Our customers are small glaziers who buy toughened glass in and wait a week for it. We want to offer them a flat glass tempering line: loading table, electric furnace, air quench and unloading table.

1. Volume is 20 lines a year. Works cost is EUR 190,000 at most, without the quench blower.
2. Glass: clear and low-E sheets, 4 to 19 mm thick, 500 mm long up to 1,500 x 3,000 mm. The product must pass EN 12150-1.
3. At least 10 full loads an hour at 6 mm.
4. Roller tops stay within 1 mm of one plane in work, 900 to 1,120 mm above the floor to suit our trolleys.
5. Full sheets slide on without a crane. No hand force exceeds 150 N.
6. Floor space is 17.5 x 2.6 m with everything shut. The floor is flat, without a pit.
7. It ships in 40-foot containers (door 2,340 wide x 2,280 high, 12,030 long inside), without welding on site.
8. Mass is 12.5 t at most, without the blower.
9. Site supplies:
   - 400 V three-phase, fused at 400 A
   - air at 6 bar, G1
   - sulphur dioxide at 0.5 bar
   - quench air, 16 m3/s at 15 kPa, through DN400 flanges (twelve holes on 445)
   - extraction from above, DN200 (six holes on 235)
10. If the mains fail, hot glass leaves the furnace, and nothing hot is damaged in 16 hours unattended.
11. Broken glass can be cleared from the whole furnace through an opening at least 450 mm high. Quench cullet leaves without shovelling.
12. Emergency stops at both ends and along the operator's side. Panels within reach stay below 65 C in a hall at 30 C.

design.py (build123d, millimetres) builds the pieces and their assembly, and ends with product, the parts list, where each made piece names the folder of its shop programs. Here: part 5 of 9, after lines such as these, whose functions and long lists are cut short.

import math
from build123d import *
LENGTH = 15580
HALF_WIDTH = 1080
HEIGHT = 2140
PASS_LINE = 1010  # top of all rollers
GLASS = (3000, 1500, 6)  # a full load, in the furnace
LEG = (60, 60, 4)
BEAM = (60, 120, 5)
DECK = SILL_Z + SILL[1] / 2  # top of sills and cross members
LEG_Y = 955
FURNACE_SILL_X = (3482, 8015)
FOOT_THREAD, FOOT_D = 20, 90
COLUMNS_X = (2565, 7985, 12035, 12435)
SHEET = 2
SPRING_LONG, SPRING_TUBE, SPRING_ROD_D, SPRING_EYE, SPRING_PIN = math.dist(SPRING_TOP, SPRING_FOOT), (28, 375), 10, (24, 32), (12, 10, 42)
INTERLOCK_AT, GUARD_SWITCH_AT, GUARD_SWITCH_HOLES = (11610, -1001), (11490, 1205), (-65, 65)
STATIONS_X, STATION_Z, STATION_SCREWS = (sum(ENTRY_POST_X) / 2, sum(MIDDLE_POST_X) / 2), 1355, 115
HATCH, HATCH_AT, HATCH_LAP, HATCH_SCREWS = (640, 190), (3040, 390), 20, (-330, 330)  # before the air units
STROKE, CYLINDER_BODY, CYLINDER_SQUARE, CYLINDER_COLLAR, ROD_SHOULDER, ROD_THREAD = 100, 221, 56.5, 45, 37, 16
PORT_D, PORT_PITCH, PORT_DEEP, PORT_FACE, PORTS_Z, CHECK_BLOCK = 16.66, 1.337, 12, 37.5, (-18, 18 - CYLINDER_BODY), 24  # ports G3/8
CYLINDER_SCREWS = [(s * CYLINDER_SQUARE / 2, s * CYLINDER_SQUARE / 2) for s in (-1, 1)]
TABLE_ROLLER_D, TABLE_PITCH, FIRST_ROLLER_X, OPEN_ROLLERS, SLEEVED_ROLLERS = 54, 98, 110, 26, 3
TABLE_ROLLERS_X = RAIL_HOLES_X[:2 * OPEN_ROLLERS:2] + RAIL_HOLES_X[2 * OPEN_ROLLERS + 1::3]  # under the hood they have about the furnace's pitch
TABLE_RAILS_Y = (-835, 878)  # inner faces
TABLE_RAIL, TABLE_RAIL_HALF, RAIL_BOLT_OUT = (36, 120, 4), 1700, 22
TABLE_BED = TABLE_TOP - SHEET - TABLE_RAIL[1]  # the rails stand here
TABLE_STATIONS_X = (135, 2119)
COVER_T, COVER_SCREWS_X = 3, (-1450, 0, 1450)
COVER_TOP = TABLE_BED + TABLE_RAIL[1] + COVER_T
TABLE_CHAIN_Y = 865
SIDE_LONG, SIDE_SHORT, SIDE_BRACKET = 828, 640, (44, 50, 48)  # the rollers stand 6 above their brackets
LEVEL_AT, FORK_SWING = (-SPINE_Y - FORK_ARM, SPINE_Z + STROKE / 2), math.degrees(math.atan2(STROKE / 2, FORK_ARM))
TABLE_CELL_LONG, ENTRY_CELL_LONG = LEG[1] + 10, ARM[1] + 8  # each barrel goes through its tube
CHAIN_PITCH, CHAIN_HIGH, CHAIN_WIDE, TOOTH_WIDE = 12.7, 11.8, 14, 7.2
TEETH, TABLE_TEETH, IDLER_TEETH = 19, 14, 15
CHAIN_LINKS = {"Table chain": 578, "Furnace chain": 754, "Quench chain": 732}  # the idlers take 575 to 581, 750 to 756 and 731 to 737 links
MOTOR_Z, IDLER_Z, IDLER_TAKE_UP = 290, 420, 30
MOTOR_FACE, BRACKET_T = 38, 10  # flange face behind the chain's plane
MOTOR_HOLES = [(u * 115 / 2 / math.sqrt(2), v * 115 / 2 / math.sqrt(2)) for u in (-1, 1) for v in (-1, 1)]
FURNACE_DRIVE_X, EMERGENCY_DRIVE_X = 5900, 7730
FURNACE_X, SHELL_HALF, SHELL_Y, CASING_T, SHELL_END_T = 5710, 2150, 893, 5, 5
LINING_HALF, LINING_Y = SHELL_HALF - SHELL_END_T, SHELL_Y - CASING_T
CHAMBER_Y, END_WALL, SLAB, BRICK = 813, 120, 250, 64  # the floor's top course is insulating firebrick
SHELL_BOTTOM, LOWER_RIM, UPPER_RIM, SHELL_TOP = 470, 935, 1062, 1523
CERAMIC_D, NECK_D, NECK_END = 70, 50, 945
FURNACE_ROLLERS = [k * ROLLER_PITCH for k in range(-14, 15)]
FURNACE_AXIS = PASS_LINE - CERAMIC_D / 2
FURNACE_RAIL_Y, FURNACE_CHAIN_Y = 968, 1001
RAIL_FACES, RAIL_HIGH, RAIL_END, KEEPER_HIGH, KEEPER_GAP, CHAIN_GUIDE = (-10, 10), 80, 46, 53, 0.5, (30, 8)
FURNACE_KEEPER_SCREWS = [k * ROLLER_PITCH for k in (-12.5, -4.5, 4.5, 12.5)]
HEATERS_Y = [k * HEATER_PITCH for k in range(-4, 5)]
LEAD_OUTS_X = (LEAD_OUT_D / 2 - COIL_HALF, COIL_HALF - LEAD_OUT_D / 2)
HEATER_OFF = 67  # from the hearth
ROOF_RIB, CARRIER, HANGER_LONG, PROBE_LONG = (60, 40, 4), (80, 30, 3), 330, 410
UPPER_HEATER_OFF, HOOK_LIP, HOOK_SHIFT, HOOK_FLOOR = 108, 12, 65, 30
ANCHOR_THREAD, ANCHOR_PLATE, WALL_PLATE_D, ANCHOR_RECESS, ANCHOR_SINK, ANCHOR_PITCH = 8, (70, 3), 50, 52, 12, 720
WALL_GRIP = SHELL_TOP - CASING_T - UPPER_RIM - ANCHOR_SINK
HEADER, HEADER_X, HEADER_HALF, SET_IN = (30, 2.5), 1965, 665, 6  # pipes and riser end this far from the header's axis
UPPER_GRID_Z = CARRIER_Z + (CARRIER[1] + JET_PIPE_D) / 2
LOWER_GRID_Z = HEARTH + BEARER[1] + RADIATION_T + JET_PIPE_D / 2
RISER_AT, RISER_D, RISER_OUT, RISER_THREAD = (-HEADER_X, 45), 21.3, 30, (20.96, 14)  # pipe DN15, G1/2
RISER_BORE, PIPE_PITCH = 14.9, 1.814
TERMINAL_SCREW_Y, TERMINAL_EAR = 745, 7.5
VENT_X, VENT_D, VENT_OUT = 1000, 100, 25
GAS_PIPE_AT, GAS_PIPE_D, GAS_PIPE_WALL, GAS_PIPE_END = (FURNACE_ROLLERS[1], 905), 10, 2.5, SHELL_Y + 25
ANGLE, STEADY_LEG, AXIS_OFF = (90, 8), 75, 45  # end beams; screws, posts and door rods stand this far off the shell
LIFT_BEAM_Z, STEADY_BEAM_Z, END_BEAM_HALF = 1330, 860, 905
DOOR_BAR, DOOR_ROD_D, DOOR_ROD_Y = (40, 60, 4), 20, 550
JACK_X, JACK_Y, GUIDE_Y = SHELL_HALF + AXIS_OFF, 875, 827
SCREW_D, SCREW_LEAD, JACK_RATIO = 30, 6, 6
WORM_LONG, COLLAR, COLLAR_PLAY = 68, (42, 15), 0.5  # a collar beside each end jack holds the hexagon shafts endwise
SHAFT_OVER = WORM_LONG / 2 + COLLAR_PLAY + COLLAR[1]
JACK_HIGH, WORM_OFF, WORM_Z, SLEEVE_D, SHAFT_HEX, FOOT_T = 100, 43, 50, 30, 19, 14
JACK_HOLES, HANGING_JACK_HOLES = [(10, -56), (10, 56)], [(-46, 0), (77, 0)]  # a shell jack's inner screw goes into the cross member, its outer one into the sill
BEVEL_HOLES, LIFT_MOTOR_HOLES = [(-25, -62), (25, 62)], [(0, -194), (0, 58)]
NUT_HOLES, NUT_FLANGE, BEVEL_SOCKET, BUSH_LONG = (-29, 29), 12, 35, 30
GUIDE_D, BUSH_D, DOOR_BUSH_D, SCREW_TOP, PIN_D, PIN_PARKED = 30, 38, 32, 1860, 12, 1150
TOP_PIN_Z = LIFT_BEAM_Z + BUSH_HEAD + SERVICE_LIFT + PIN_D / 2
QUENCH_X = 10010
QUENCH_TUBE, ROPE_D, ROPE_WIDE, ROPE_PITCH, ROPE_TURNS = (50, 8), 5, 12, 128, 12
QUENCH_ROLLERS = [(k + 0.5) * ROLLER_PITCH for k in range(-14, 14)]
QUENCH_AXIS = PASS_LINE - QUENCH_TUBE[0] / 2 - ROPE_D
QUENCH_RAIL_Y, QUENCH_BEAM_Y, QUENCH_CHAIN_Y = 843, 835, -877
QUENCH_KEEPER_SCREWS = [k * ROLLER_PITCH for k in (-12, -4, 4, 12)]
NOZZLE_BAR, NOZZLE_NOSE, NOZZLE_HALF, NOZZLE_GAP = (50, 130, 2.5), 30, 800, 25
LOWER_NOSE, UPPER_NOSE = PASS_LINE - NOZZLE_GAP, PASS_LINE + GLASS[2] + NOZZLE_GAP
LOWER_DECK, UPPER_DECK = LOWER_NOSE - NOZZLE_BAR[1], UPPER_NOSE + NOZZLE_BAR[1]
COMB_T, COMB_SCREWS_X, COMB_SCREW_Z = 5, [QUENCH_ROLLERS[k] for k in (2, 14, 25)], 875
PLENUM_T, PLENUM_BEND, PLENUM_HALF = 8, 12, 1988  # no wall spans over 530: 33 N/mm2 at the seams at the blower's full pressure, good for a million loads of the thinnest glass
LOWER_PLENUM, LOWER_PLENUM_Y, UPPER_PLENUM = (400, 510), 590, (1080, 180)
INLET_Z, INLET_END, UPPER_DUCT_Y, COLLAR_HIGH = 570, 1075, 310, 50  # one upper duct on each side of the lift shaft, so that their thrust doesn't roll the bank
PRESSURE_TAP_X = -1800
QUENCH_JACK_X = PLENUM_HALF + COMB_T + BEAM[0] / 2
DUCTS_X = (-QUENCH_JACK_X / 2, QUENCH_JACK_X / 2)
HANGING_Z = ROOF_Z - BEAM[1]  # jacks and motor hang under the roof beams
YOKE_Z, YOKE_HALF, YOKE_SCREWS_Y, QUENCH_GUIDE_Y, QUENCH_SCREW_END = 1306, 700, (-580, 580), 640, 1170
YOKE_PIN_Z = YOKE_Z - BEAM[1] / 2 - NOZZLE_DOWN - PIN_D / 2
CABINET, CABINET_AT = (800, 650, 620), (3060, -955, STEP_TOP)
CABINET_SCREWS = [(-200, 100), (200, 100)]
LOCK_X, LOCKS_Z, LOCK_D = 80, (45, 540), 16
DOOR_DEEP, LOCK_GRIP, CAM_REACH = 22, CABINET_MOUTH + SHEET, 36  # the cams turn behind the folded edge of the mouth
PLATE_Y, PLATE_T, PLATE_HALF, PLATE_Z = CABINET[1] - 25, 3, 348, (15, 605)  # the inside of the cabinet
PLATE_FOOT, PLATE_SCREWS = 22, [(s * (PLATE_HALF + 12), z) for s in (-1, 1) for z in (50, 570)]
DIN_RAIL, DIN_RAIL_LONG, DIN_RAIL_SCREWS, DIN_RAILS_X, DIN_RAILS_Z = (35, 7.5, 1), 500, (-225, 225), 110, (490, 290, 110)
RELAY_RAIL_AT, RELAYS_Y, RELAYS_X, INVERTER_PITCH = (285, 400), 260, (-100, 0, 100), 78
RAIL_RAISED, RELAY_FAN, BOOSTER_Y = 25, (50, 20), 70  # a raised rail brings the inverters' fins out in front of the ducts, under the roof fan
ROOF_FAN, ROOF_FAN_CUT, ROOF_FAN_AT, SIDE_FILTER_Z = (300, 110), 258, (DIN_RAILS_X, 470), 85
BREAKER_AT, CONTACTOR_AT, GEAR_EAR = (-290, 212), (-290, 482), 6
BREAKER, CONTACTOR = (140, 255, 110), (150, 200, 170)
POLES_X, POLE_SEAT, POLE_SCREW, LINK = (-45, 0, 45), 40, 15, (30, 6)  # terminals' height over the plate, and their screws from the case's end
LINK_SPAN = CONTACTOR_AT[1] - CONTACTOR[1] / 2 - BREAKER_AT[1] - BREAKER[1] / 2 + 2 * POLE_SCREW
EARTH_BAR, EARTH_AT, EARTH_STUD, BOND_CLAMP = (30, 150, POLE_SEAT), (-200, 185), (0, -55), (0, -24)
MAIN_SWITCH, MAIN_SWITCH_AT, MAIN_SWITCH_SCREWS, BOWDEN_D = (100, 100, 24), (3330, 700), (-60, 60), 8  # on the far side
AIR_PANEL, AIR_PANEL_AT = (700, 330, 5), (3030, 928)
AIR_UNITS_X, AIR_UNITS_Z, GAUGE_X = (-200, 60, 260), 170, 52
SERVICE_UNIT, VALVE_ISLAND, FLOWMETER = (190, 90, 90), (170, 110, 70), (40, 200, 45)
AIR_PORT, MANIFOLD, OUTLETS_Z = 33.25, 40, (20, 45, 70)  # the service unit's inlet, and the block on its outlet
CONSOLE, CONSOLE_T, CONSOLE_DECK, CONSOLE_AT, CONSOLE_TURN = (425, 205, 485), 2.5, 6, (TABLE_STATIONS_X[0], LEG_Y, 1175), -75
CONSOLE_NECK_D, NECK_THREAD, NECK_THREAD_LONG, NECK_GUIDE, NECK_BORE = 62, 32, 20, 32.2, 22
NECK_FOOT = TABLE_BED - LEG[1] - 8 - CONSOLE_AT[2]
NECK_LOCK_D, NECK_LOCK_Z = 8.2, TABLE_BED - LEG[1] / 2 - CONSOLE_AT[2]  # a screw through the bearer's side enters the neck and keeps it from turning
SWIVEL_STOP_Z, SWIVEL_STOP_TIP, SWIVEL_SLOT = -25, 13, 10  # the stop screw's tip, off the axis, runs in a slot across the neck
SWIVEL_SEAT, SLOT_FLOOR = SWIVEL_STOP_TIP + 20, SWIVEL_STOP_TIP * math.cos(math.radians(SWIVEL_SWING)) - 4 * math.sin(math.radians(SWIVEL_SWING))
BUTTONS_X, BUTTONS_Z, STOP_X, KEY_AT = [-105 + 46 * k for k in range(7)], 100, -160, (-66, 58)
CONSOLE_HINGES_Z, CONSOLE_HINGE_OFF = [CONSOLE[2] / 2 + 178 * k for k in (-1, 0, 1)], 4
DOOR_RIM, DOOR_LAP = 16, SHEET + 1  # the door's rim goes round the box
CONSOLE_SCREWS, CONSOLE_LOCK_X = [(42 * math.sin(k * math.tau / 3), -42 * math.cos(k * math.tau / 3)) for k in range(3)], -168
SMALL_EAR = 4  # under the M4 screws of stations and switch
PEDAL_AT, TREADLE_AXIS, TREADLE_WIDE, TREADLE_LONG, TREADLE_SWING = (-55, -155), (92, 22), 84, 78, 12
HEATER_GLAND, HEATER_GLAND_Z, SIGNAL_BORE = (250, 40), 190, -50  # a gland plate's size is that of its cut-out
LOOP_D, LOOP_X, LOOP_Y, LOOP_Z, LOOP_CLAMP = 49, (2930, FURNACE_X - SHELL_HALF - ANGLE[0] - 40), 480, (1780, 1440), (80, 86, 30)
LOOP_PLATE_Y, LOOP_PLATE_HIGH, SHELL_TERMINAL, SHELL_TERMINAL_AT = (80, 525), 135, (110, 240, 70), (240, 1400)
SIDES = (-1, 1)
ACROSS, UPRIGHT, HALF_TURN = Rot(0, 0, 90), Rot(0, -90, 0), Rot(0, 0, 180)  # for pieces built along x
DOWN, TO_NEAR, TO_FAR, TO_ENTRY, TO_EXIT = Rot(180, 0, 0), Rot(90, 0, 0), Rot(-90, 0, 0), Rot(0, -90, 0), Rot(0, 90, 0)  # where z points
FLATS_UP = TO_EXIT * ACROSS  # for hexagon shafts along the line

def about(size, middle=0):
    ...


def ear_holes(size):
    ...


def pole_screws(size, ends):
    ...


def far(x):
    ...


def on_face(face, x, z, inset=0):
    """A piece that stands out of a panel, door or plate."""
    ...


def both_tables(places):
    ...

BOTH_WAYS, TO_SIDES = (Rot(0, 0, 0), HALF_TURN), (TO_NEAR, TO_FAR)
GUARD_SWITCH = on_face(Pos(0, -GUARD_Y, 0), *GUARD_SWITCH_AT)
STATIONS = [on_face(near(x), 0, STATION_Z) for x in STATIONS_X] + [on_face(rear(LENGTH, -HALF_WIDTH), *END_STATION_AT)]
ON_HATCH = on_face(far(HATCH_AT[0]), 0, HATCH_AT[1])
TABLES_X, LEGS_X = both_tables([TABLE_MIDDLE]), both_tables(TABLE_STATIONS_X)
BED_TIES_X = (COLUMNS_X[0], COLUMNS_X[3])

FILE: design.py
CASTOR_CYLINDERS = [Pos(x, 0, DECK + CYLINDER_BODY) for x in LEGS_X]
LEVEL_SHAFTS = [Pos(x, *LEVEL_AT) * FLATS_UP for x in both_tables([sum(TABLE_STATIONS_X) / 2])]

# A drive's origin lies on the floor under its motor sprocket, with +y outward: loading, furnace, quench, unloading, emergency.
DRIVES = [Pos(LEGS_X[1], TABLE_CHAIN_Y, 0), Pos(FURNACE_DRIVE_X, FURNACE_CHAIN_Y, 0), Pos(COLUMNS_X[2], QUENCH_CHAIN_Y, 0) * HALF_TURN,
          Pos(LEGS_X[3], TABLE_CHAIN_Y, 0), Pos(EMERGENCY_DRIVE_X, FURNACE_CHAIN_Y, 0)]
MOTORS = [drive * Pos(0, -MOTOR_FACE, MOTOR_Z) * TO_FAR for drive in DRIVES]
IDLERS = [drive * Pos(take_up, 0, IDLER_Z) * TO_FAR for drive, take_up in zip(DRIVES, (0, 0, IDLER_TAKE_UP, 0))]

FURNACE, HEARTH_AXES = Pos(FURNACE_X, 0, 0), Pos(FURNACE_X, 0, FURNACE_AXIS)
CERAMIC_ROLLERS = [HEARTH_AXES * Pos(x, 0, 0) * TO_FAR for x in FURNACE_ROLLERS]
FURNACE_RAILS = [HEARTH_AXES * way * Pos(0, FURNACE_RAIL_Y, 0) for way in BOTH_WAYS]
FLOOR, ROOF = SHELLS = Pos(FURNACE_X, 0, SHELL_BOTTOM) * DOWN, Pos(FURNACE_X, 0, SHELL_TOP)  # outer faces, +z outward
LOWER_GRID, UPPER_GRID = GRIDS = Pos(FURNACE_X, 0, LOWER_GRID_Z) * DOWN, Pos(FURNACE_X, 0, UPPER_GRID_Z)
ON_HEADER = Pos(-HEADER_X, 0, 0) * HALF_TURN * ACROSS
RISERS, VENT = [shell * Pos(*RISER_AT, RISER_OUT) for shell in SHELLS], ROOF * Pos(VENT_X, 0, VENT_OUT)
GAS_PIPE = FURNACE * Pos(GAS_PIPE_AT[0], 0, GAS_PIPE_AT[1]) * TO_FAR
HEATERS = [shell * Pos(0, y, -CASING_T - SLAB - off) for shell, off in zip(SHELLS, (HEATER_OFF, UPPER_HEATER_OFF)) for y in HEATERS_Y]
TERMINAL_BARS = [shell * Pos(x, 0, 0) for x in LEAD_OUTS_X for shell in SHELLS]  # feeds at the entry, star points at the exit
SIDE_WALLS_Y, END_WALLS_X, SHELL_ENDS_X = about(LINING_Y + CHAMBER_Y), about(2 * LINING_HALF - END_WALL), about(SHELL_HALF + LINING_HALF)
SHELL_ENDS = [FURNACE * way * Pos(SHELL_HALF, 0, 0) for way in BOTH_WAYS[::-1]]  # +x outward
LIFT_LINES = [end * Pos(AXIS_OFF, 0, 0) for end in SHELL_ENDS]
GUIDES, LIFT_SCREWS = [[line * Pos(0, s * y, 0) for line in LIFT_LINES for s in SIDES] for y in (GUIDE_Y, JACK_Y)]
DOOR_CYLINDERS = [line * Pos(0, 0, LIFT_BEAM_Z) * DOWN for line in LIFT_LINES]
DOOR_RODS = [line * Pos(0, s * DOOR_ROD_Y, 0) for line in LIFT_LINES for s in SIDES]
SHELL_JACKS = [screw_line * Pos(0, 0, DECK) * HALF_TURN for screw_line in LIFT_SCREWS]
BEVEL_BOXES = [line * Pos(-WORM_OFF, 0, DECK) * HALF_TURN for line in LIFT_LINES]
CROSS_SHAFTS = [Pos(x, 0, DECK + WORM_Z) * TO_FAR for x in about(2 * (JACK_X - WORM_OFF), FURNACE_X)]

QUENCH, QUENCH_AXES = Pos(QUENCH_X, 0, 0), Pos(QUENCH_X, 0, QUENCH_AXIS)
ROPED_ROLLERS = [QUENCH_AXES * Pos(x, 0, 0) * TO_NEAR for x in QUENCH_ROLLERS]
QUENCH_RAILS = [QUENCH_AXES * way * Pos(0, QUENCH_RAIL_Y, 0) for way in BOTH_WAYS]
LOWER_BANK, UPPER_BANK = Pos(QUENCH_X, 0, LOWER_NOSE), Pos(QUENCH_X, 0, UPPER_NOSE) * DOWN
LOWER_CHEST, UPPER_CHEST = Pos(QUENCH_X, LOWER_PLENUM_Y, LOWER_DECK), Pos(QUENCH_X, 0, UPPER_DECK) * DOWN
PLENUM_ENDS_X = about(2 * PLENUM_HALF + COMB_T)
PRESSURE_TAP = QUENCH * Pos(PRESSURE_TAP_X, LOWER_PLENUM_Y + LOWER_PLENUM[0] / 2, INLET_Z) * TO_FAR
YOKES = [QUENCH * way * Pos(-QUENCH_JACK_X, 0, 0) for way in BOTH_WAYS]  # +x inward
YOKE_GUIDES = [yoke * Pos(0, QUENCH_GUIDE_Y, 0) for yoke in YOKES]
SAFETY_PINS = [post * Pos(0, 0, z) * way for posts, z, way in ((GUIDES, PIN_PARKED, TO_EXIT), (YOKE_GUIDES, YOKE_PIN_Z, TO_EXIT), (GUIDES[::2], TOP_PIN_Z, TO_EXIT)) for post in posts]
HANGING_JACKS = [Pos(x, 0, HANGING_Z) * ACROSS * DOWN for x in about(2 * QUENCH_JACK_X, QUENCH_X)]
QUENCH_SHAFT = Pos(QUENCH_X, WORM_OFF, HANGING_Z - WORM_Z) * FLATS_UP
COLLARED = [*((shaft, JACK_Y + SHAFT_OVER) for shaft in CROSS_SHAFTS), (QUENCH_SHAFT, QUENCH_JACK_X - WORM_LONG / 2 - COLLAR_PLAY)]  # outside the shell's jacks, inside the quench's
SHAFT_COLLARS = [shaft * way * Pos(0, 0, reach) for shaft, reach in COLLARED for way in (Rot(0, 0, 0), DOWN)]
INLETS = [QUENCH * Pos(x, INLET_END, INLET_Z) * TO_FAR for x in DUCTS_X]
DUCTS = [(QUENCH_X + x, s * UPPER_DUCT_Y) for s, x in zip(SIDES, DUCTS_X)]
LIFT_MOTORS = [Pos(FURNACE_DRIVE_X, 0, DECK), Pos(QUENCH_X, WORM_OFF, HANGING_Z) * DOWN]
JACK_NUTS = [line * Pos(0, 0, LIFT_BEAM_Z - ANGLE[1]) * ACROSS for line in LIFT_SCREWS] + [yoke * Pos(0, 0, YOKE_Z - BEAM[1] / 2) for yoke in YOKES]

IN_CABINET = Pos(CABINET_AT)
RAILS_DEEP = (DIN_RAIL[1] + RAIL_RAISED, DIN_RAIL[1], DIN_RAIL[1])
INVERTER_RAIL, CONTROL_RAIL, TERMINAL_RAIL = PLATE_RAILS = [on_face(IN_CABINET, DIN_RAILS_X, z, PLATE_Y - deep) for z, deep in zip(DIN_RAILS_Z, RAILS_DEEP)]
RAIL_SCREWS = [rail * Pos(x, 0, DIN_RAIL[2] - deep) for rail, deep in zip(PLATE_RAILS, RAILS_DEEP) for x in DIN_RAIL_SCREWS]
RELAY_RAILS = [on_face(IN_CABINET * Rot(0, 0, -90 * s), -s * RELAY_RAIL_AT[0], RELAY_RAIL_AT[1], CABINET[0] / 2 - SHEET - DIN_RAIL[1]) for s in SIDES]
HEATER_GLANDS, SIDE_FILTERS = [[on_face(IN_CABINET * Rot(0, 0, 90 * s), s * RELAYS_Y, z, -CABINET[0] / 2) for s in SIDES] for z in (HEATER_GLAND_Z, SIDE_FILTER_Z)]
SWITCHGEAR = [on_face(IN_CABINET, *place, PLATE_Y) for place in (BREAKER_AT, CONTACTOR_AT, EARTH_AT)]
CABINET_BACK = IN_CABINET * Pos(0, CABINET[1], 0) * HALF_TURN
ON_MAIN_SWITCH = on_face(far(MAIN_SWITCH_AT[0]), 0, MAIN_SWITCH_AT[1])
POLE_LINKS = [SWITCHGEAR[0] * Pos(x, BREAKER[1] / 2 - POLE_SCREW + LINK_SPAN / 2, POLE_SEAT) for x in POLES_X]
LOOP_PLATE = Pos(LOOP_X[1] + LOOP_CLAMP[0] / 2, 0, 0)
ON_LOOP_PLATE = LOOP_PLATE * Pos(0, *SHELL_TERMINAL_AT) * TO_ENTRY
ON_AIR_PANEL = Pos(*AIR_PANEL_AT, DECK) * HALF_TURN * TO_NEAR
AIR_UNITS = [ON_AIR_PANEL * Pos(x, AIR_UNITS_Z, 0) for x in AIR_UNITS_X]
IN_CONSOLE = Pos(CONSOLE_AT) * Rot(0, 0, CONSOLE_TURN)
CONSOLE_FACE, CONSOLE_DOOR = [IN_CONSOLE * Pos(0, y, 0) for y in about(CONSOLE[1])]
CONSOLE_HINGES = [CONSOLE_DOOR * Pos(CONSOLE[0] / 2 + DOOR_LAP + CONSOLE_HINGE_OFF, -DOOR_RIM, z) for z in CONSOLE_HINGES_Z]
ON_PEDAL = Pos(*PEDAL_AT, 0)
BUTTON_ROW = [on_face(CONSOLE_FACE, x, BUTTONS_Z) for x in BUTTONS_X]
LOCKS = [on_face(IN_CABINET, -LOCK_X, z) for z in LOCKS_Z] + [on_face(CONSOLE_DOOR * HALF_TURN, -CONSOLE_LOCK_X, CONSOLE[2] / 2)]

M4_SCREWS = [*[station * Pos(0, s * STATION_SCREWS, SMALL_EAR) for station in STATIONS for s in SIDES], *[GUARD_SWITCH * Pos(x, 0, SMALL_EAR) for x in GUARD_SWITCH_HOLES],
             *[ON_MAIN_SWITCH * Pos(x, 0, SMALL_EAR) for x in MAIN_SWITCH_SCREWS], *[ON_HATCH * Pos(x, 0, SHEET) for x in HATCH_SCREWS]]
M6_SCREWS = [*[place * Pos(0, s * TERMINAL_SCREW_Y, TERMINAL_EAR) for place in TERMINAL_BARS for s in SIDES],
             *[place * Pos(0, y, GEAR_EAR) for place, size in zip([*SWITCHGEAR, *AIR_UNITS, ON_LOOP_PLATE], (BREAKER, CONTACTOR, EARTH_BAR, SERVICE_UNIT, VALVE_ISLAND, FLOWMETER, SHELL_TERMINAL))
               for y in ear_holes(size)],
             *RAIL_SCREWS, *[on_face(CABINET_BACK, *place) for place in PLATE_SCREWS]]
M8_SCREWS = [*[Pos(x, y + s * RAIL_BOLT_OUT, TABLE_BED + TABLE_RAIL[2]) for x in (*LEGS_X, *BED_TIES_X) for s, y in zip(SIDES, TABLE_RAILS_Y)],
             *[Pos(x + u, TABLE_RAILS_Y[1] + RAIL_BOLT_OUT, COVER_TOP) for x in TABLES_X for u in COVER_SCREWS_X],
             *[motor * Pos(*hole, BRACKET_T) for motor in MOTORS for hole in MOTOR_HOLES],
             *[line * Pos(*hole, LIFT_BEAM_Z - ANGLE[1]) * DOWN for line in LIFT_LINES for hole in CYLINDER_SCREWS],
             *[nut * Pos(0, y, -NUT_FLANGE) * DOWN for nut in JACK_NUTS for y in NUT_HOLES],
             *[QUENCH * Pos(x, -s * NOZZLE_HALF, COMB_SCREW_Z) * way for s, way in zip(SIDES, TO_SIDES) for x in COMB_SCREWS_X],
             *[IN_CABINET * Pos(*hole, SHEET) for hole in CABINET_SCREWS], *[link * Pos(0, y, LINK[1]) for link in POLE_LINKS for y in about(LINK_SPAN)],
             Pos(CONSOLE_AT) * Pos(LEG[0] / 2, 0, NECK_LOCK_Z) * TO_EXIT, IN_CONSOLE * Pos(0, SWIVEL_SEAT, SWIVEL_STOP_Z) * TO_FAR]
KEEPER_SCREWS = [rail * Pos(x, 0, KEEPER_HIGH) for rails, row in ((FURNACE_RAILS, FURNACE_KEEPER_SCREWS), (QUENCH_RAILS, QUENCH_KEEPER_SCREWS)) for rail in rails for x in row]
FOOTED = ((SHELL_JACKS, JACK_HOLES), (BEVEL_BOXES, BEVEL_HOLES), (LIFT_MOTORS, LIFT_MOTOR_HOLES), (HANGING_JACKS, HANGING_JACK_HOLES))
M10_SCREWS = [*[place * Pos(*hole, FOOT_T) for places, holes in FOOTED for place in places for hole in holes],
              *[yoke * Pos(BEAM[0] / 2 + COMB_T, y, YOKE_Z) * TO_EXIT for yoke in YOKES for y in YOKE_SCREWS_Y]]

COPIES = {}  # by piece: each copy's name, place and box, for the product's lists


def placed(make, places, piece=None):
    part, piece = make(), piece or make.__name__[5:].replace("_", " ").capitalize()
    box = Solid.from_bounding_box(part.bounding_box())
    COPIES[piece] = {f"{piece}-{k}": (place, (place * box).bounding_box()) for k, place in enumerate(places, 1)}
    return [place * part for place in places]


def each(pieces, x=None, y=None, z=None):
    """The copies of "Piece, Piece" whose middles lie in the given spans."""
    return [copy for piece in pieces.split(", ") for copy, (_, box) in COPIES[piece].items()
            if all(span is None or span[0] <= middle < span[1] for middle, span in zip(box.center(), (x, y, z)))]


def place_of(copy):
    return COPIES[copy.rsplit("-", 1)[0]][copy][0]


def touch(one, other):
    a, b = (COPIES[copy.rsplit("-", 1)[0]][copy][1] for copy in (one, other))
    return one != other and max(*(a.min - b.max), *(b.min - a.max)) < 0.2


NEAR_SIDE, FAR_SIDE, BELOW, ABOVE = (-LENGTH, 0), (0, LENGTH), (0, PASS_LINE), (PASS_LINE, HEIGHT + 1)
LOADING, UNLOADING = (-HALF_WIDTH, FURNACE_SILL_X[0]), (LENGTH - FURNACE_SILL_X[0], 2 * LENGTH)
HEATING = (LOADING[1], FURNACE_X + SHELL_HALF + ANGLE[0])
COOLING = (HEATING[1], UNLOADING[0])
AT_CONSOLE, AT_CABINET = about(2 * CONSOLE[0], CONSOLE_AT[0]), about(CABINET[0], CABINET_AT[0])
AT_LOOP_PLATE = {"x": about(40, LOOP_PLATE.position.X), "z": ABOVE}

# ======== Pieces

DARK, LIGHT, PALE, BLUE, OXIDE = "#23262e paint", "#b4b6bd paint", "#dcdcdc paint", "#1c2440 paint", "#4a2020 paint"
SILLS = "Main sill, Entry sill, Furnace sill, Exit sill, Loading sill, Unloading sill"
CROSS_MEMBERS = "Cross member, End cross member, Table cross member, Jack cross member, Drive cross member"
UPRIGHTS = "Table leg, Furnace leg, Column"
SIDE_BEAMS = "Loading side beam, Unloading side beam"
CORNERS = {"Near loading corner": "First table panel", "Far loading corner": "Far loading panel",
           "Near unloading corner": "Last unloading panel", "Far unloading corner": "Far unloading panel"}
BASE_PANELS = ("Second table panel, Third table panel, Furnace panel, Last furnace panel, Near post panel, First unloading panel, Second unloading panel, "
               "Far entry panel, Far drive panel, Far quench panel, Far post panel")
HOOD_SIDES = "Hood panel, Quench hood panel, Far hood panel, Far quench hood panel"
POSTS = "Near entry post, Near middle post, Near exit post, Far entry post, Far middle post, Far exit post"
CLADDING = "Entry cladding, Shell cladding, Far cladding"
HEADERS = "Lower header, Upper header"
LEAD_OUT_BARS = "Terminal bar, Star point bar, Upper terminal bar, Upper star point bar"
RAIL_DEVICES = "Inverter, Branch breaker, Power supply, Controller, Temperature limiter, Safety relay, Standby relay, Terminal row, Circuit protector"
BUTTONS = "Push button, Reset button, Cycle start button, Cycle stop button, Stop button, Key switch"
WALL_GLANDS = "Left heater gland, Right heater gland, Rear gland"

MADE = [  # material, finish, pieces
    ("mild steel S235", DARK, f"{SILLS}, {CROSS_MEMBERS}, {UPRIGHTS}, {SIDE_BEAMS}, Tie, Bed tie, Table bearer, Furnace beam, Quench beam, Near quench beam, Bin beam, Guard rail, "
     "Top beam, End beam, Roof beam, Panel rib, Flap stop rib, Hood rib, Hood end rib, Cabinet step, Cabinet tray, Motor bracket, Air panel, Flap rail, Flap stile, "
     "Handle bracket, Roller rail, Chain cover, Photocell post, Photocell arm, Sensor strip, Tray post, Loop hanger, Side roller bracket, Furnace bearing rail, Quench bearing rail, "
     "Furnace bearing keeper, Furnace chain guide, Flap spring post, Unloading chain cover"),
    ("steel DC01", DARK, f"{BASE_PANELS}, {', '.join([*CORNERS, *CORNERS.values()])}, Recess panel, Recess reveal, End panel, Corner cheek, Flap sheet, Air hatch"),
    ("steel DC01", LIGHT, f"{HOOD_SIDES}, {POSTS}, {CLADDING}, Hood front panel, Hood front wing, Hood rear panel, Furnace roof pan, Flue roof pan, Quench guard"),
    ("steel DC01", BLUE, "Cullet bin, Small cullet bin"),
    ("steel DC01", PALE, "Cabinet shell, Cabinet floor, Cabinet roof, Battery tray, Left cabinet door, Right cabinet door, Door tongue, "
     "Console floor, Console shell, Console lid, Console catch, Console door"),
    ("galvanised steel DX51D", "zinc steel", "Mounting plate"),
    ("PC", "#170f10 plastic", "Window pane"),
    ("foam", "black rubber", "Left door seal, Right door seal, Console seal"),
    ("mild steel S235", PALE, "Console neck"),
    ("aluminium 6061-T6", PALE, "Console swivel"),
    ("mild steel S235", OXIDE, "Castor spine, Castor arm, Levelling fork"),
    ("mild steel S235", BLUE, "Quench yoke, Quench bearing keeper, Quench chain guide"),
    ("mild steel S235", LIGHT, "Lower casing, Upper casing, Lower shell end, Upper shell end, Roof rib, Steady beam, Lift beam, Loop plate, Cladding rail"),
    ("structural steel S355", "steel", "Quench roller, Levelling shaft"),
    ("steel C45", "blackened steel", "Idler pin"),
    ("steel C45", "steel", "Lift cross shaft, Shell lift shaft, Quench lift shaft"),
    ("stainless steel 304", "stainless steel", "Flap handle, Handle end plate, Door pan, Door bar, Door rod, Push rod, Guide post, Quench guide post"),
    ("stainless steel 310", "stainless steel", f"Radiation plate, Bearer carrier, Jet pipe, {HEADERS}, Lower riser, Upper riser, Gas pipe, Gas pipe plug, Vent stack"),
    ("bronze CuSn12", "bronze", "Push rod bush, Door bush, Guide bush, Yoke bush"),
    ("copper ETP", "copper", "Pole link"),
    ("ceramic fibre board", "#efe9dc plastic", "Floor lining, Roof lining, Lower side lining, Upper side lining, Lower end lining, Upper end lining, Insulating shoe, Door board"),
    ("firebrick", "#d9c9a5 plastic", "Hearth course, Heater bearer, Hook bearer, Door sill"),
    ("kanthal FeCrAl", "steel", "Heater coil"),
    ("aluminium 6063-T6", BLUE, "Lower nozzle bar, Upper nozzle bar"),
    ("aluminium 5052-H32", BLUE, "Nozzle comb, Lower plenum deck, Lower plenum, Lower plenum end, Upper plenum deck, Upper plenum, Upper plenum end, "
     "Inlet duct, Inlet flange, Duct collar"),
    ("aluminium 5052-H32", "aluminium", "Plenum web"),
    ("aluminium 5052-H32", LIGHT, "Quench roof pan"),
]
MATERIALS = {piece: material for material, _, names in MADE for piece in names.split(", ")}

CONVEYOR_ROLLER = "conveyor roller 54 with ball bearings, hexagon shaft 11 and sprocket 08B-14, covered with rubber or aramid"
LONG_ROLLER, SHORT_ROLLER = (f"gravity roller 52 x {pitch - SIDE_BRACKET[0]} with ball bearings, hexagon shaft 11" for pitch in (SIDE_LONG, SIDE_SHORT))
CYLINDER = "air cylinder ISO 15552, 63 x 100, cushioned, with speed controls and reed switches"
GEAR_MOTOR = "helical gear motor 400 V 0.75 kW, 190 rpm, 36 N m, with encoder"
DC_MOTOR = "gear motor 24 V 120 W, 30 rpm, 30 N m, with electric clutch"
LIFT_MOTOR = "hollow-shaft gear motor 400 V 1.1 kW, 280 rpm, 33 N m, with brake and absolute encoder"
JACK = "screw jack 25 kN: worm gearbox 6:1 with lead screw Tr30x6 and travelling nut"
BEVEL = "bevel gearbox 1:1, 40 N m, hollow hexagon 19"
FLAP_HINGE, BUTT_HINGE = "weld-on hinge with stop at 90 degrees, pin 16 in a bronze bush", "weld-on butt hinge 36"
GAS_SPRING = "gas tension spring 28/10 with eyes 12, stroke 280, 600 to 780 N, with a friction brake of 100 N"
LOCK = f"snap-in quarter-turn lock, double bit, grip {LOCK_GRIP}"
SWITCH_HANDLE = "padlockable rotary handle for the main breaker, red on yellow, with push-pull cable"
TOUCH_PANEL = "touch panel 14 inch, 24 V 30 W"
BUTTON_STATION = "button station 24 V: raise, emergency stop, lower"
PEDAL = "foot switch 24 V with guard"

BOUGHT = {  # what is ordered, material, finish, grams
    "Levelling foot": ("levelling foot M20x1.5, base 90, 20 kN", "steel", "chrome", 900),
    "Flap hinge base": (FLAP_HINGE, "steel", DARK, 1000), "Flap hinge arm": (FLAP_HINGE, "steel", DARK, 1200),
    "Gas spring tube": (GAS_SPRING, "steel", "black paint", 650), "Gas spring rod": (GAS_SPRING, "steel", "chrome", 380),
    "Gas spring pin": ("shoulder bolt 12 x 32, thread M10x42", "steel", "zinc steel", 70),
    "Bin runner": ("weld-in wheel track 1970: angle 60 x 30 x 5 with twelve sealed steel wheels 36 of 80 kg each", "steel", "zinc steel", 8000),
    "Handle grip": ("tube grip 28 x 140", "rubber", "black rubber", 55),
    "Interlock arm": ("coded magnet actuator on a weld-on stem", "steel", "zinc steel", 1900),
    "Guard switch": ("coded magnetic safety switch 24 V, two channels, end sensing, makes at 8 mm", "PBT-GF30", "#b9babd plastic", 260),
    "Table roller": (CONVEYOR_ROLLER, "steel", "#a4a6ac plastic", 3900), "Sleeved roller": (CONVEYOR_ROLLER, "steel", "#a8a590 plastic", 3900),
    "Table roller shaft": (CONVEYOR_ROLLER, "steel", "zinc steel", 1450),
    "Long side roller": (LONG_ROLLER, "steel", "#a4a6ac plastic", 1700), "Long side roller shaft": (LONG_ROLLER, "steel", "zinc steel", 700),
    "Short side roller": (SHORT_ROLLER, "steel", "#a4a6ac plastic", 1300), "Short side roller shaft": (SHORT_ROLLER, "steel", "zinc steel", 540),
    "Ball castor": ("ball castor strip 1355 for glass tables, eight plastic balls 25 of 30 kg each, on two weld-in stems 20", "steel", "zinc steel", 4100),
    "Hanger bearing": ("weld-on hanger bearing, bronze-lined, bore 40, with grease nipple", "steel", DARK, 1300),
    "Cylinder body": (CYLINDER, "aluminium", "aluminium", 1800), "Cylinder rod": (CYLINDER, "steel", "chrome", 700),
    "Pilot check": ("twin pilot-operated check valve for a cylinder 63 x 100, with banjo bolts G3/8 and hand release", "aluminium", "aluminium", 430),
    "Entry photocell": ("glass sensor M18, 24 V", "PBT-GF30", "black plastic", 70),
    "Table photocell": ("glass sensor M12, 24 V", "brass", "chrome", 30),
    "Gear motor": (GEAR_MOTOR, "aluminium", "#2f4f7f paint", 16500), "Gear motor shaft": (GEAR_MOTOR, "steel", "steel", 500),
    "Emergency motor": (DC_MOTOR, "aluminium", "#2f4f7f paint", 11500), "Emergency motor shaft": (DC_MOTOR, "steel", "steel", 500),
    "Motor sprocket": ("sprocket 08B-1, 19 teeth, bore 25 with keyway and set screw", "steel", "blackened steel", 590),
    "Furnace sprocket": ("sprocket 08B-1, 19 teeth, bore 19 H7 with set screw", "steel", "blackened steel", 440),
    "Quench sprocket": ("sprocket 08B-1, 19 teeth, bore 38 H7 with set screw", "steel", "blackened steel", 430),
    "Idler sprocket": ("idler sprocket 08B-1, 15 teeth, with ball bearing, bore 16", "steel", "blackened steel", 170),
    "Idler clip": ("circlip DIN 471, 16 x 1", "spring steel", "blackened steel", 1),
    **{name: (f"roller chain 08B-1, {links} links, {links * CHAIN_PITCH / 1000:.2f} m", "steel", "blackened steel", round(8.8 * links)) for name, links in CHAIN_LINKS.items()},
    "Furnace bearing": ("shielded kiln ball bearing 6204-2Z C5, 20 x 47 x 14, filled for life with PFPE grease for 260 C", "steel", "steel", 110),
    "Quench bearing": ("sealed ball bearing 6008, 40 x 68 x 15", "steel", "steel", 190),
    "Ceramic roller": ("fused silica tempering roller 70 x 1890, ground, with stainless end caps on spring rings, journals 20", "quartz glass", "#e8e4da plastic", 14450),
    "Heater tube": ("sillimanite element tube 37 x 29", "ceramic C410", "#e8e0cc paint", 3550),
    "Roof anchor": ("lining anchor M8x257 with plate 70, heat-resisting", "stainless steel 310", "stainless steel", 195),
    "Wall anchor": ("lining anchor M8x451 with plate 50, heat-resisting", "stainless steel 310", "stainless steel", 230),
    "Hanger bolt": ("hexagon flange bolt M10x330, heat-resisting", "stainless steel 310", "stainless steel", 230),
    "Terminal bar": ("covered heater terminal bar, 9 lead-out rods in steatite bushes, 400 V 63 A", "stainless steel 310", "stainless steel", 4400),
    "Star point bar": ("covered heater terminal bar, 9 lead-out rods linked in three star points, 400 V 63 A", "stainless steel 310", "stainless steel", 4700),
    "Upper terminal bar": ("covered heater terminal bar, 9 long lead-out rods in steatite bushes, 400 V 63 A", "stainless steel 310", "stainless steel", 4600),
    "Upper star point bar": ("covered heater terminal bar, 9 long lead-out rods linked in three star points, 400 V 63 A", "stainless steel 310", "stainless steel", 4900),
    "Convection valve": ("proportional air valve 24 V, G1/2", "brass", "brass", 900),
    "Thermocouple": ("twin thermocouple type K, 8 x 410, fitting M12, with angled lead", "stainless steel", "stainless steel", 190),
    "Vent damper": ("butterfly damper DN100 with rotary actuator 24 V and clamp band", "stainless steel", "stainless steel", 2400),
    "Flue pipe": ("insulated twin-wall flue pipe DN100 x 545 with clamp band", "stainless steel", "stainless steel", 2700),
    "Pyrometer": ("pyrometer for glass, M18, 24 V", "stainless steel", "stainless steel", 150),
    "Safety pin": ("ball detent pin 12 x 30 with T handle", "steel", "zinc steel", 60),
    "Lift sensor": ("inductive safety limit switch M18, 24 V, 8 mm, two outputs, M12 plug", "brass", "chrome", 60),
    "Shell jack": (JACK, "cast iron", "#2f4f7f paint", 3400), "Quench jack": (JACK, "cast iron", "#2f4f7f paint", 3400),
    "Shell jack screw": (JACK, "steel", "steel", 8000), "Quench jack screw": (JACK, "steel", "steel", 4100),
    "Jack worm": (JACK, "steel", "steel", 240), "Jack nut": (JACK, "bronze", "bronze", 580),
    "Shaft collar": ("slit clamp collar for hexagon 19, 42 x 15, with screw M6", "steel", "blackened steel", 120),
    "Bevel box": (BEVEL, "aluminium", "#2f4f7f paint", 1900), "Bevel input": (BEVEL, "steel", "steel", 500), "Bevel output": (BEVEL, "steel", "steel", 500),
    "Lift motor": (LIFT_MOTOR, "aluminium", "#2f4f7f paint", 17000), "Lift motor sleeve": (LIFT_MOTOR, "steel", "steel", 640),
    "Aramid rope": ("braided aramid rope 12 x 5", "fabric", "#c9b45a plastic", 140),
    "Pressure transmitter": ("pressure transmitter 0-16 kPa, 24 V, 4-20 mA, M12x1", "stainless steel", "stainless steel", 110),
    "Flexible duct": ("wire-reinforced flexible duct DN400, 15 kPa, with clamp bands", "fabric", "black rubber", 2200),
    "Cabinet hinge pin": ("headed hinge pin 6 x 620", "stainless steel", "stainless steel", 138),
    "Door lock": (LOCK, "zinc", "black plastic", 60), "Lock cam": (LOCK, "steel", "zinc steel", 40),
    "Filter fan": ("filter fan 148, 24 V 8 W, 50 m3/h", "ABS", "#b9babd plastic", 450), "Outlet filter": ("outlet filter 148", "ABS", "#b9babd plastic", 170),
    "Inlet filter": ("inlet filter 148", "ABS", "#b9babd plastic", 170),
    "Roof fan": ("snap-in centrifugal roof fan 24 V 70 W, 570 m3/h free and 400 at 100 Pa", "ABS", "#b9babd plastic", 3500),
    "Booster": ("evacuation converter 24 V to 560 V, 150 W, for an inverter's DC link, with blocking diode", "aluminium", "aluminium", 700),
    "DIN rail": ("top-hat rail EN 60715, 35 x 7.5 x 500", "steel", "zinc steel", 180),
    "Raised rail": ("raised top-hat rail, flanges to EN 60715, 35 x 32.5 x 500", "steel", "zinc steel", 380),
    "Inverter": ("frequency inverter 400 V 1.1 kW with safe torque off", "PC", "#3a3d42 plastic", 1100),
    "Branch breaker": ("circuit breaker 400 V, 3 poles, C25", "PA6", "#d8d8d4 plastic", 360),
    "Power supply": ("power supply and charger 400 V to 24 V 20 A, with a second output, fused 6 A, that the battery doesn't back", "aluminium", "aluminium", 1200),
    "Controller": ("programmable controller 24 V with thermocouple and encoder inputs", "PC", "#4a5058 plastic", 1000),
    "Temperature limiter": ("safety temperature limiter 24 V, six channels type K, 760 C", "PC", "#d8d8d4 plastic", 250),
    "Safety relay": ("configurable two-channel safety relay 24 V, monitored reset, two zones, twelve safe outputs of 2 A", "PC", "#e0b400 plastic", 420),
    "Circuit protector": ("electronic circuit breaker 24 V, eight channels: F1 6 A, F2 to F8 3 A and switched by one input", "PC", "#d8d8d4 plastic", 160),
    "Terminal row": ("row of 120 push-in terminals with jumper bars, type K pairs, earth terminals and end clamps", "PA6", "#9a9c9e plastic", 1100),
    "Solid state relay": ("three-phase solid-state relay 400 V 75 A, two legs switched, with fuses, earth through-terminal, heat sink of 0.25 K/W and its fan 24 V 3 W", "aluminium", "black plastic", 1850),
    "Main breaker": ("moulded-case circuit breaker 400 V 400 A with cable operator and auxiliary switch 24 V 20 A", "BMC", "#3a3d42 plastic", 6000),
    "Heater contactor": ("contactor 400 V 400 A AC-1, coil 24 V, with mirror contact", "BMC", "#3a3d42 plastic", 6500),
    "Battery": ("sealed lead battery 24 V 18 Ah with fuse 20 A at its plus pole", "ABS", "black plastic", 11000),
    "Standby relay": ("reversing starter 24 V 20 A for the emergency motor, with fuse and two-channel safe stop", "PA6", "#d8d8d4 plastic", 260),
    "Earth bar": ("earth bar with stud M8, one clamp to 95 mm2, six to 16 mm2 and twelve to 6 mm2", "brass", "brass", 1550),
    "Earth stud": ("weld-on earth boss with stud M10 and nut", "steel", "steel", 80),
    "Earth tab": ("weld-on earth tab 6.3", "steel", "zinc steel", 2),
    "Link shroud": ("clip-on shroud for the links of a 400 A breaker", "PC V0", "clear", 45), "Lug shroud": ("clip-on terminal shroud for a 400 A breaker", "PC V0", "clear", 45),
    "Main switch base": (SWITCH_HANDLE, "PA6-GF30", "#e0b400 plastic", 330), "Main switch handle": (SWITCH_HANDLE, "PA6-GF30", "#c0281e plastic", 120),
    "Cable tray": ("perforated cable tray 150 x 50, two coupled lengths", "steel", "zinc steel", 32000),
    "Table tray": ("perforated cable tray 120 x 30 x 3440", "steel", "zinc steel", 9300), "Shell tray": ("perforated cable tray 120 x 30 x 3700", "steel", "zinc steel", 10000),
    "Wiring duct": ("self-adhesive wiring duct 34 x 32, four lengths", "PVC", "#8f9499 plastic", 420),
    "Left heater gland": ("snap-in cable entry plate, 4 cables, IP54", "PA6", "black plastic", 170),
    "Right heater gland": ("snap-in cable entry plate, 3 cables, IP54", "PA6", "black plastic", 170),
    "Rear gland": ("snap-in cable entry plate, 2 bundles, IP54", "PA6", "black plastic", 120),
    "Mains gland": ("snap-in cable entry plate, 4 single cores, IP54", "PA6", "black plastic", 110),
    "Loop clamp": ("hose clamp DIN 3015, group 6, with weld plate", "steel", "zinc steel", 420),
    "Shell terminal": ("field bus terminal 24 V: two 5/2 valves, thermocouple, analogue and switch channels", "aluminium", "aluminium", 1700),
    "Air service unit": ("air service unit G1: lockable dump valve with solenoid 24 V that vents when off, self-draining filter, regulator, soft start", "aluminium", "aluminium", 3200),
    "Valve island": ("valve island 24 V, two 3/2 valves with pilot checks and twin outlet fittings", "aluminium", "aluminium", 1900),
    "Gas flowmeter": ("sulphur dioxide flowmeter with needle valve and normally shut solenoid valve 24 V", "stainless steel", "stainless steel", 950),
    "Blower socket": ("snap-in panel socket M23, 9 poles, 24 V", "PA6-GF30", "black plastic", 40),
    "Console hinge leaf": (BUTT_HINGE, "steel", PALE, 24), "Console hinge flap": (BUTT_HINGE, "steel", PALE, 7),
    "Console handle": ("weld-on bow handle 340", "steel", PALE, 460),
    "Console vent": ("snap-in filter vent 80 x 140", "ABS", "#dcdcdc plastic", 90),
    "Swivel ring": ("O-ring 35 x 3", "rubber NBR", "black rubber", 1),
    "Touch panel": (TOUCH_PANEL, "aluminium", "#1c2029 plastic", 4200), "Touch screen": (TOUCH_PANEL, "glass", "#7d8b96 plastic", 290),
    "Push button": ("snap-in push button 22, 24 V", "PA6", "black plastic", 35), "Reset button": ("blue snap-in push button 22, 24 V", "PA6", "#1d3a78 plastic", 35),
    "Cycle start button": ("green snap-in push button 22, 24 V", "PA6", "#17503a plastic", 35),
    "Cycle stop button": ("red snap-in push button 22, 24 V", "PA6", "#a01e24 plastic", 35),
    "Stop disc": ("self-adhesive emergency stop disc 60", "PVC", "#e8d070 plastic", 2),
    "Stop button": ("snap-in emergency stop button 22, head 36", "PA6", "#c0281e plastic", 60),
    "Key switch": ("snap-in key switch 22, 24 V", "zinc", "chrome", 70),
    "Button station": (BUTTON_STATION, "PC", "#a9abb0 plastic", 350), "Station keypad": (BUTTON_STATION, "PC", "black plastic", 40),
    "Station stop button": (BUTTON_STATION, "PA6", "#c0281e plastic", 30),
    "Pedal base": (PEDAL, "aluminium", "black paint", 900), "Pedal guard": (PEDAL, "aluminium", "#d9a012 paint", 700), "Pedal treadle": (PEDAL, "PA6-GF30", "black plastic", 60),
    "Glass sheet": ("float glass 3000 x 1500 x 6", "glass", "clear", 67500),
    "Base screw": ("wide-head socket screw M6x12, head 20, black", "steel", "blackened steel", 7),
    "Hood screw": ("wide-head socket screw M6x12, head 20, bright", "steel", "zinc steel", 7),
}


def thread(male, d, pitch, z, at=((0, 0),)):
    return [{"male": male, "d": d, "pitch": pitch, "from": [x, y, z[0]], "to": [x, y, z[1]]} for x, y in at]


def port_threads(male, deep):
    return [{"male": male, "d": PORT_D, "pitch": PORT_PITCH, "from": [0, PORT_FACE, z], "to": [0, PORT_FACE - deep, z]} for z in PORTS_Z]

CYLINDER_HOLES = [(u, v) for u in about(CYLINDER_SQUARE) for v in about(CYLINDER_SQUARE)]
THREADS = {
    "Levelling foot": thread(True, FOOT_THREAD, 1.5, (30, DECK)),
    "Gas spring pin": thread(True, SPRING_PIN[1], 1.5, (0, -SPRING_PIN[2])),
    "Cylinder body": thread(False, 8, 1.25, (0, -16), CYLINDER_HOLES) + thread(False, 8, 1.25, (-CYLINDER_BODY, 16 - CYLINDER_BODY), CYLINDER_HOLES) + port_threads(False, PORT_DEEP),
    "Pilot check": port_threads(True, 9),
    "Cylinder rod": thread(True, ROD_THREAD, 1.5, (ROD_SHOULDER, ROD_SHOULDER + 32)),
    "Entry photocell": thread(True, 18, 1, (0, -ENTRY_CELL_LONG)), "Pyrometer": thread(True, 18, 1, (0, -25)),
    "Table photocell": thread(True, 12, 1, (0, -TABLE_CELL_LONG)),
    "Lift sensor": thread(True, 18, 1, (0, -21)), "Pressure transmitter": thread(True, 12, 1, (0, -10)),
    "Gear motor, Emergency motor": thread(False, 8, 1.25, (0, -14), MOTOR_HOLES),
    "Idler pin": thread(True, 12, 1.75, (BRACKET_T - MOTOR_FACE - 25, 3 - MOTOR_FACE)),
    "Hanger bolt": thread(True, 10, 1.5, (60 - HANGER_LONG, -HANGER_LONG)),
    **{anchor: thread(True, ANCHOR_THREAD, 1.25, (20 - lining, -lining - CASING_T - 2)) for anchor, lining in (("Roof anchor", SLAB), ("Wall anchor", WALL_GRIP))},
    "Lower riser, Upper riser": thread(True, RISER_THREAD[0], PIPE_PITCH, (0, -RISER_THREAD[1] - 2)),
    "Convection valve": thread(False, RISER_THREAD[0], PIPE_PITCH, (0, RISER_THREAD[1] + 3)),
    "Thermocouple": thread(True, 12, 1, (0, -CASING_T)),
    "Console neck": thread(True, NECK_THREAD, 1.5, (NECK_FOOT + NECK_THREAD_LONG, NECK_FOOT)),
    "Table bearer": thread(False, NECK_THREAD, 1.5, (LEG[2] - LEG[1] / 2, -LEG[1] / 2), [(LEG_Y, 0)]),
    "Base screw, Hood screw": thread(True, 6, 1, (0, -12)),
    "Main breaker": thread(False, 8, 1.25, (POLE_SEAT, POLE_SEAT - 18), pole_screws(BREAKER, [1])),
    "Air service unit": [{"male": False, "d": AIR_PORT, "pitch": 2.309, "from": [-SERVICE_UNIT[0] / 2, 0, SERVICE_UNIT[2] / 2], "to": [20 - SERVICE_UNIT[0] / 2, 0, SERVICE_UNIT[2] / 2]}],
    "Heater contactor": thread(False, 8, 1.25, (POLE_SEAT, POLE_SEAT - 18), pole_screws(CONTACTOR, [-1])),
}


def list_pieces():
    pieces = {piece: {"folder": piece.lower().replace(" ", "_"), "material": material, "finish": finish} for material, finish, names in MADE for piece in names.split(", ")}
    pieces |= {piece: dict(zip(("bought", "material", "finish", "grams"), line)) for piece, line in BOUGHT.items()}
    pieces |= {piece: {"bought": piece.replace("Screw", "ISO4762")} for piece in COPIES if piece.startswith("Screw M")}
    pieces["Idler nut"] = {"bought": "ISO4032 M12"}
    pieces["Glass sheet"]["prop"] = True
    for names, threads in THREADS.items():
        for piece in names.split(", "):
            pieces[piece]["threads"] = threads
    return pieces


# ======== Joins: each copy of the first pieces to those of the second that it touches

JOINS = {
    "weld": [
        (f"{CROSS_MEMBERS}, {UPRIGHTS}, Cabinet step, Air panel", SILLS), ("Cabinet tray", f"Cabinet step, {CROSS_MEMBERS}"),
        ("Panel rib, Flap stop rib", f"{SILLS}, End cross member"), ("Motor bracket", CROSS_MEMBERS),
        ("Tie, Bed tie, Table bearer, Furnace beam, Bin beam, Guard rail, Top beam", UPRIGHTS), (SIDE_BEAMS, "Table bearer"), ("Quench beam, Near quench beam", "Tie"),
        ("End beam, Roof beam, Hood rib", "Top beam"), ("Hood end rib", "End beam"), ("Bin runner, Flap hinge base, Flap spring post", "Bin beam"),
        ("Furnace bearing rail", "Furnace beam"), ("Quench bearing rail", "Quench beam, Near quench beam"), ("Quench guide post", "Roof beam"), ("Sensor strip", "Column"),
        ("Tray post", CROSS_MEMBERS), ("Shell tray", "Roof rib"), ("Cable tray", "Tray post, Bin runner"), ("Table tray", "End cross member, Table cross member"),
        ("Loop hanger, Loop plate", "End beam, Lift beam, Loop clamp"),
        ("Furnace chain guide", "Furnace bearing keeper"), ("Quench chain guide", "Quench bearing keeper"),
        *CORNERS.items(), ("Corner cheek", "Far loading corner, Far unloading corner"), ("Recess reveal", "Recess panel"),
        ("Flap rail, Handle bracket, Interlock arm", "Flap sheet"), ("Handle bracket, Handle end plate", "Flap handle"), ("Flap hinge arm, Flap stile", "Flap rail"),
        ("Castor spine, Push rod", "Castor arm"), ("Ball castor", "Castor spine"), ("Levelling fork", "Levelling shaft"), ("Hanger bearing", "Table bearer"),
        ("Chain cover, Photocell arm", "Photocell post"),
        ("Lower shell end, Tie", "Lower casing"), ("Lower shell end, Guide post", "Steady beam"),
        ("Upper shell end, Roof rib, Vent stack, Cladding rail, Far cladding", "Upper casing"), ("Lift beam", "Upper shell end"), (CLADDING, "Cladding rail"),
        ("Heater coil", LEAD_OUT_BARS), ("Jet pipe, Lower riser, Upper riser", HEADERS), ("Door pan, Door rod", "Door bar"), ("Gas pipe plug", "Gas pipe"),
        ("Lower nozzle bar, Upper nozzle bar", "Nozzle comb, Lower plenum deck, Upper plenum deck"),
        ("Lower plenum deck, Lower plenum end, Inlet duct", "Lower plenum"), ("Inlet flange", "Inlet duct"),
        ("Upper plenum deck, Upper plenum end", "Upper plenum"), ("Plenum web", "Upper plenum, Upper plenum deck"), ("Duct collar", "Upper plenum, Quench roof pan"),
        ("Cabinet floor, Cabinet roof", "Cabinet shell"), ("Battery tray", "Cabinet floor"), ("Earth stud", "Cabinet tray"),
        ("Earth tab", "Left cabinet door, Right cabinet door"), ("Door tongue", "Right cabinet door"),
        ("Console floor, Console lid, Console catch, Console hinge leaf, Console handle", "Console shell"),
        ("Console hinge flap", "Console door")],
    "press": [
        ("Push rod bush", "Table bearer"), ("Guide bush, Door bush", "Steady beam, Lift beam"), ("Yoke bush", "Quench yoke"),
        ("Furnace sprocket", "Ceramic roller"), ("Quench sprocket", "Quench roller"), ("Motor sprocket", "Gear motor shaft, Emergency motor shaft"),
        ("Handle grip", "Flap handle"), ("Cabinet hinge pin", "Cabinet floor, Cabinet roof")],
    "clamp": [("Vent damper", "Vent stack"), ("Flue pipe", "Vent damper"), ("Shaft collar", "Lift cross shaft, Quench lift shaft")],
    "glue": [  # refractory cement in the furnace
        ("Door sill", "Steady beam"), ("Floor lining, Lower side lining", "Lower casing"), ("Roof lining, Upper side lining", "Upper casing"),
        ("Floor lining, Lower end lining, Heater bearer", "Hearth course"), ("Upper end lining", "Upper shell end"), ("Door board", "Door pan"),
        ("Lower riser, Upper riser", "Floor lining, Roof lining"), ("Aramid rope", "Quench roller"), ("Touch screen", "Touch panel"),
        ("Wiring duct", "Mounting plate"), ("Left door seal", "Left cabinet door"), ("Right door seal", "Right cabinet door"), ("Console seal", "Console door"),
        ("Stop disc", "Console shell"), ("Window pane", "End panel")],
    "snap": [
        ("Idler clip", "Idler pin"), ("Safety pin", "Guide post, Quench guide post"), ("Door lock", "Left cabinet door, Console door"),
        (f"{RAIL_DEVICES}, Solid state relay, Booster", "Raised rail, DIN rail"), ("Filter fan, Outlet filter", "Left cabinet door, Right cabinet door"),
        (f"Touch panel, {BUTTONS}", "Console shell"), ("Console vent", "Console floor"), ("Blower socket", "Far quench panel"),
        (f"{WALL_GLANDS}, Inlet filter", "Cabinet shell"), ("Roof fan", "Cabinet roof"), ("Link shroud, Lug shroud", "Main breaker, Heater contactor"), ("Mains gland", "Cabinet floor")],
    "rests": [("Insulating shoe", "Lower side lining"), ("Radiation plate", "Heater bearer"), ("Hook bearer", "Bearer carrier"), ("Heater tube", "Heater coil"), ("Battery", "Battery tray")],
}


def list_joins():
    relay_rails = [[rail, "Cabinet shell-1", "weld"] for rail in each("DIN rail")[-len(RELAY_RAILS):]]
    gas_pipe = [["Gas pipe-1", wall, "glue"] for wall in each("Lower side lining", y=FAR_SIDE)]
    return relay_rails + gas_pipe + [[one, other, word] for word, pairs in JOINS.items() for first, second in pairs for one in each(first) for other in each(second) if touch(one, other)]


# ======== What moves. Each joint has the name of the body that it moves.

CONVEYORS = {  # span, the wheels on the chain, what turns with them, the rollers' diameter and teeth
    "loading": (LOADING, "Table roller, Sleeved roller", None, TABLE_ROLLER_D, TABLE_TEETH),
    "furnace": (HEATING, "Furnace sprocket", "Ceramic roller", CERAMIC_D, TEETH),
    "quench": (COOLING, "Quench sprocket", "Quench roller, Aramid rope", QUENCH_TUBE[0] + 2 * ROPE_D, TEETH),
    "unloading": (UNLOADING, "Table roller, Sleeved roller", None, TABLE_ROLLER_D, TABLE_TEETH)}
CHAINS = "Table chain, Furnace chain, Quench chain"
ENDS = {"entry": (HEATING[0], FURNACE_X), "exit": (FURNACE_X, HEATING[1])}
LOAD_X = both_tables([TABLE_ROLLERS_X[0] + GLASS[0] / 2])  # where a load is laid on and taken off
SHUTTLE = 450  # the load runs this far each way in furnace and quench
TURN_PER_MM = -360 / SCREW_LEAD
CABINET_SWING, CONSOLE_SWING = 94, 205
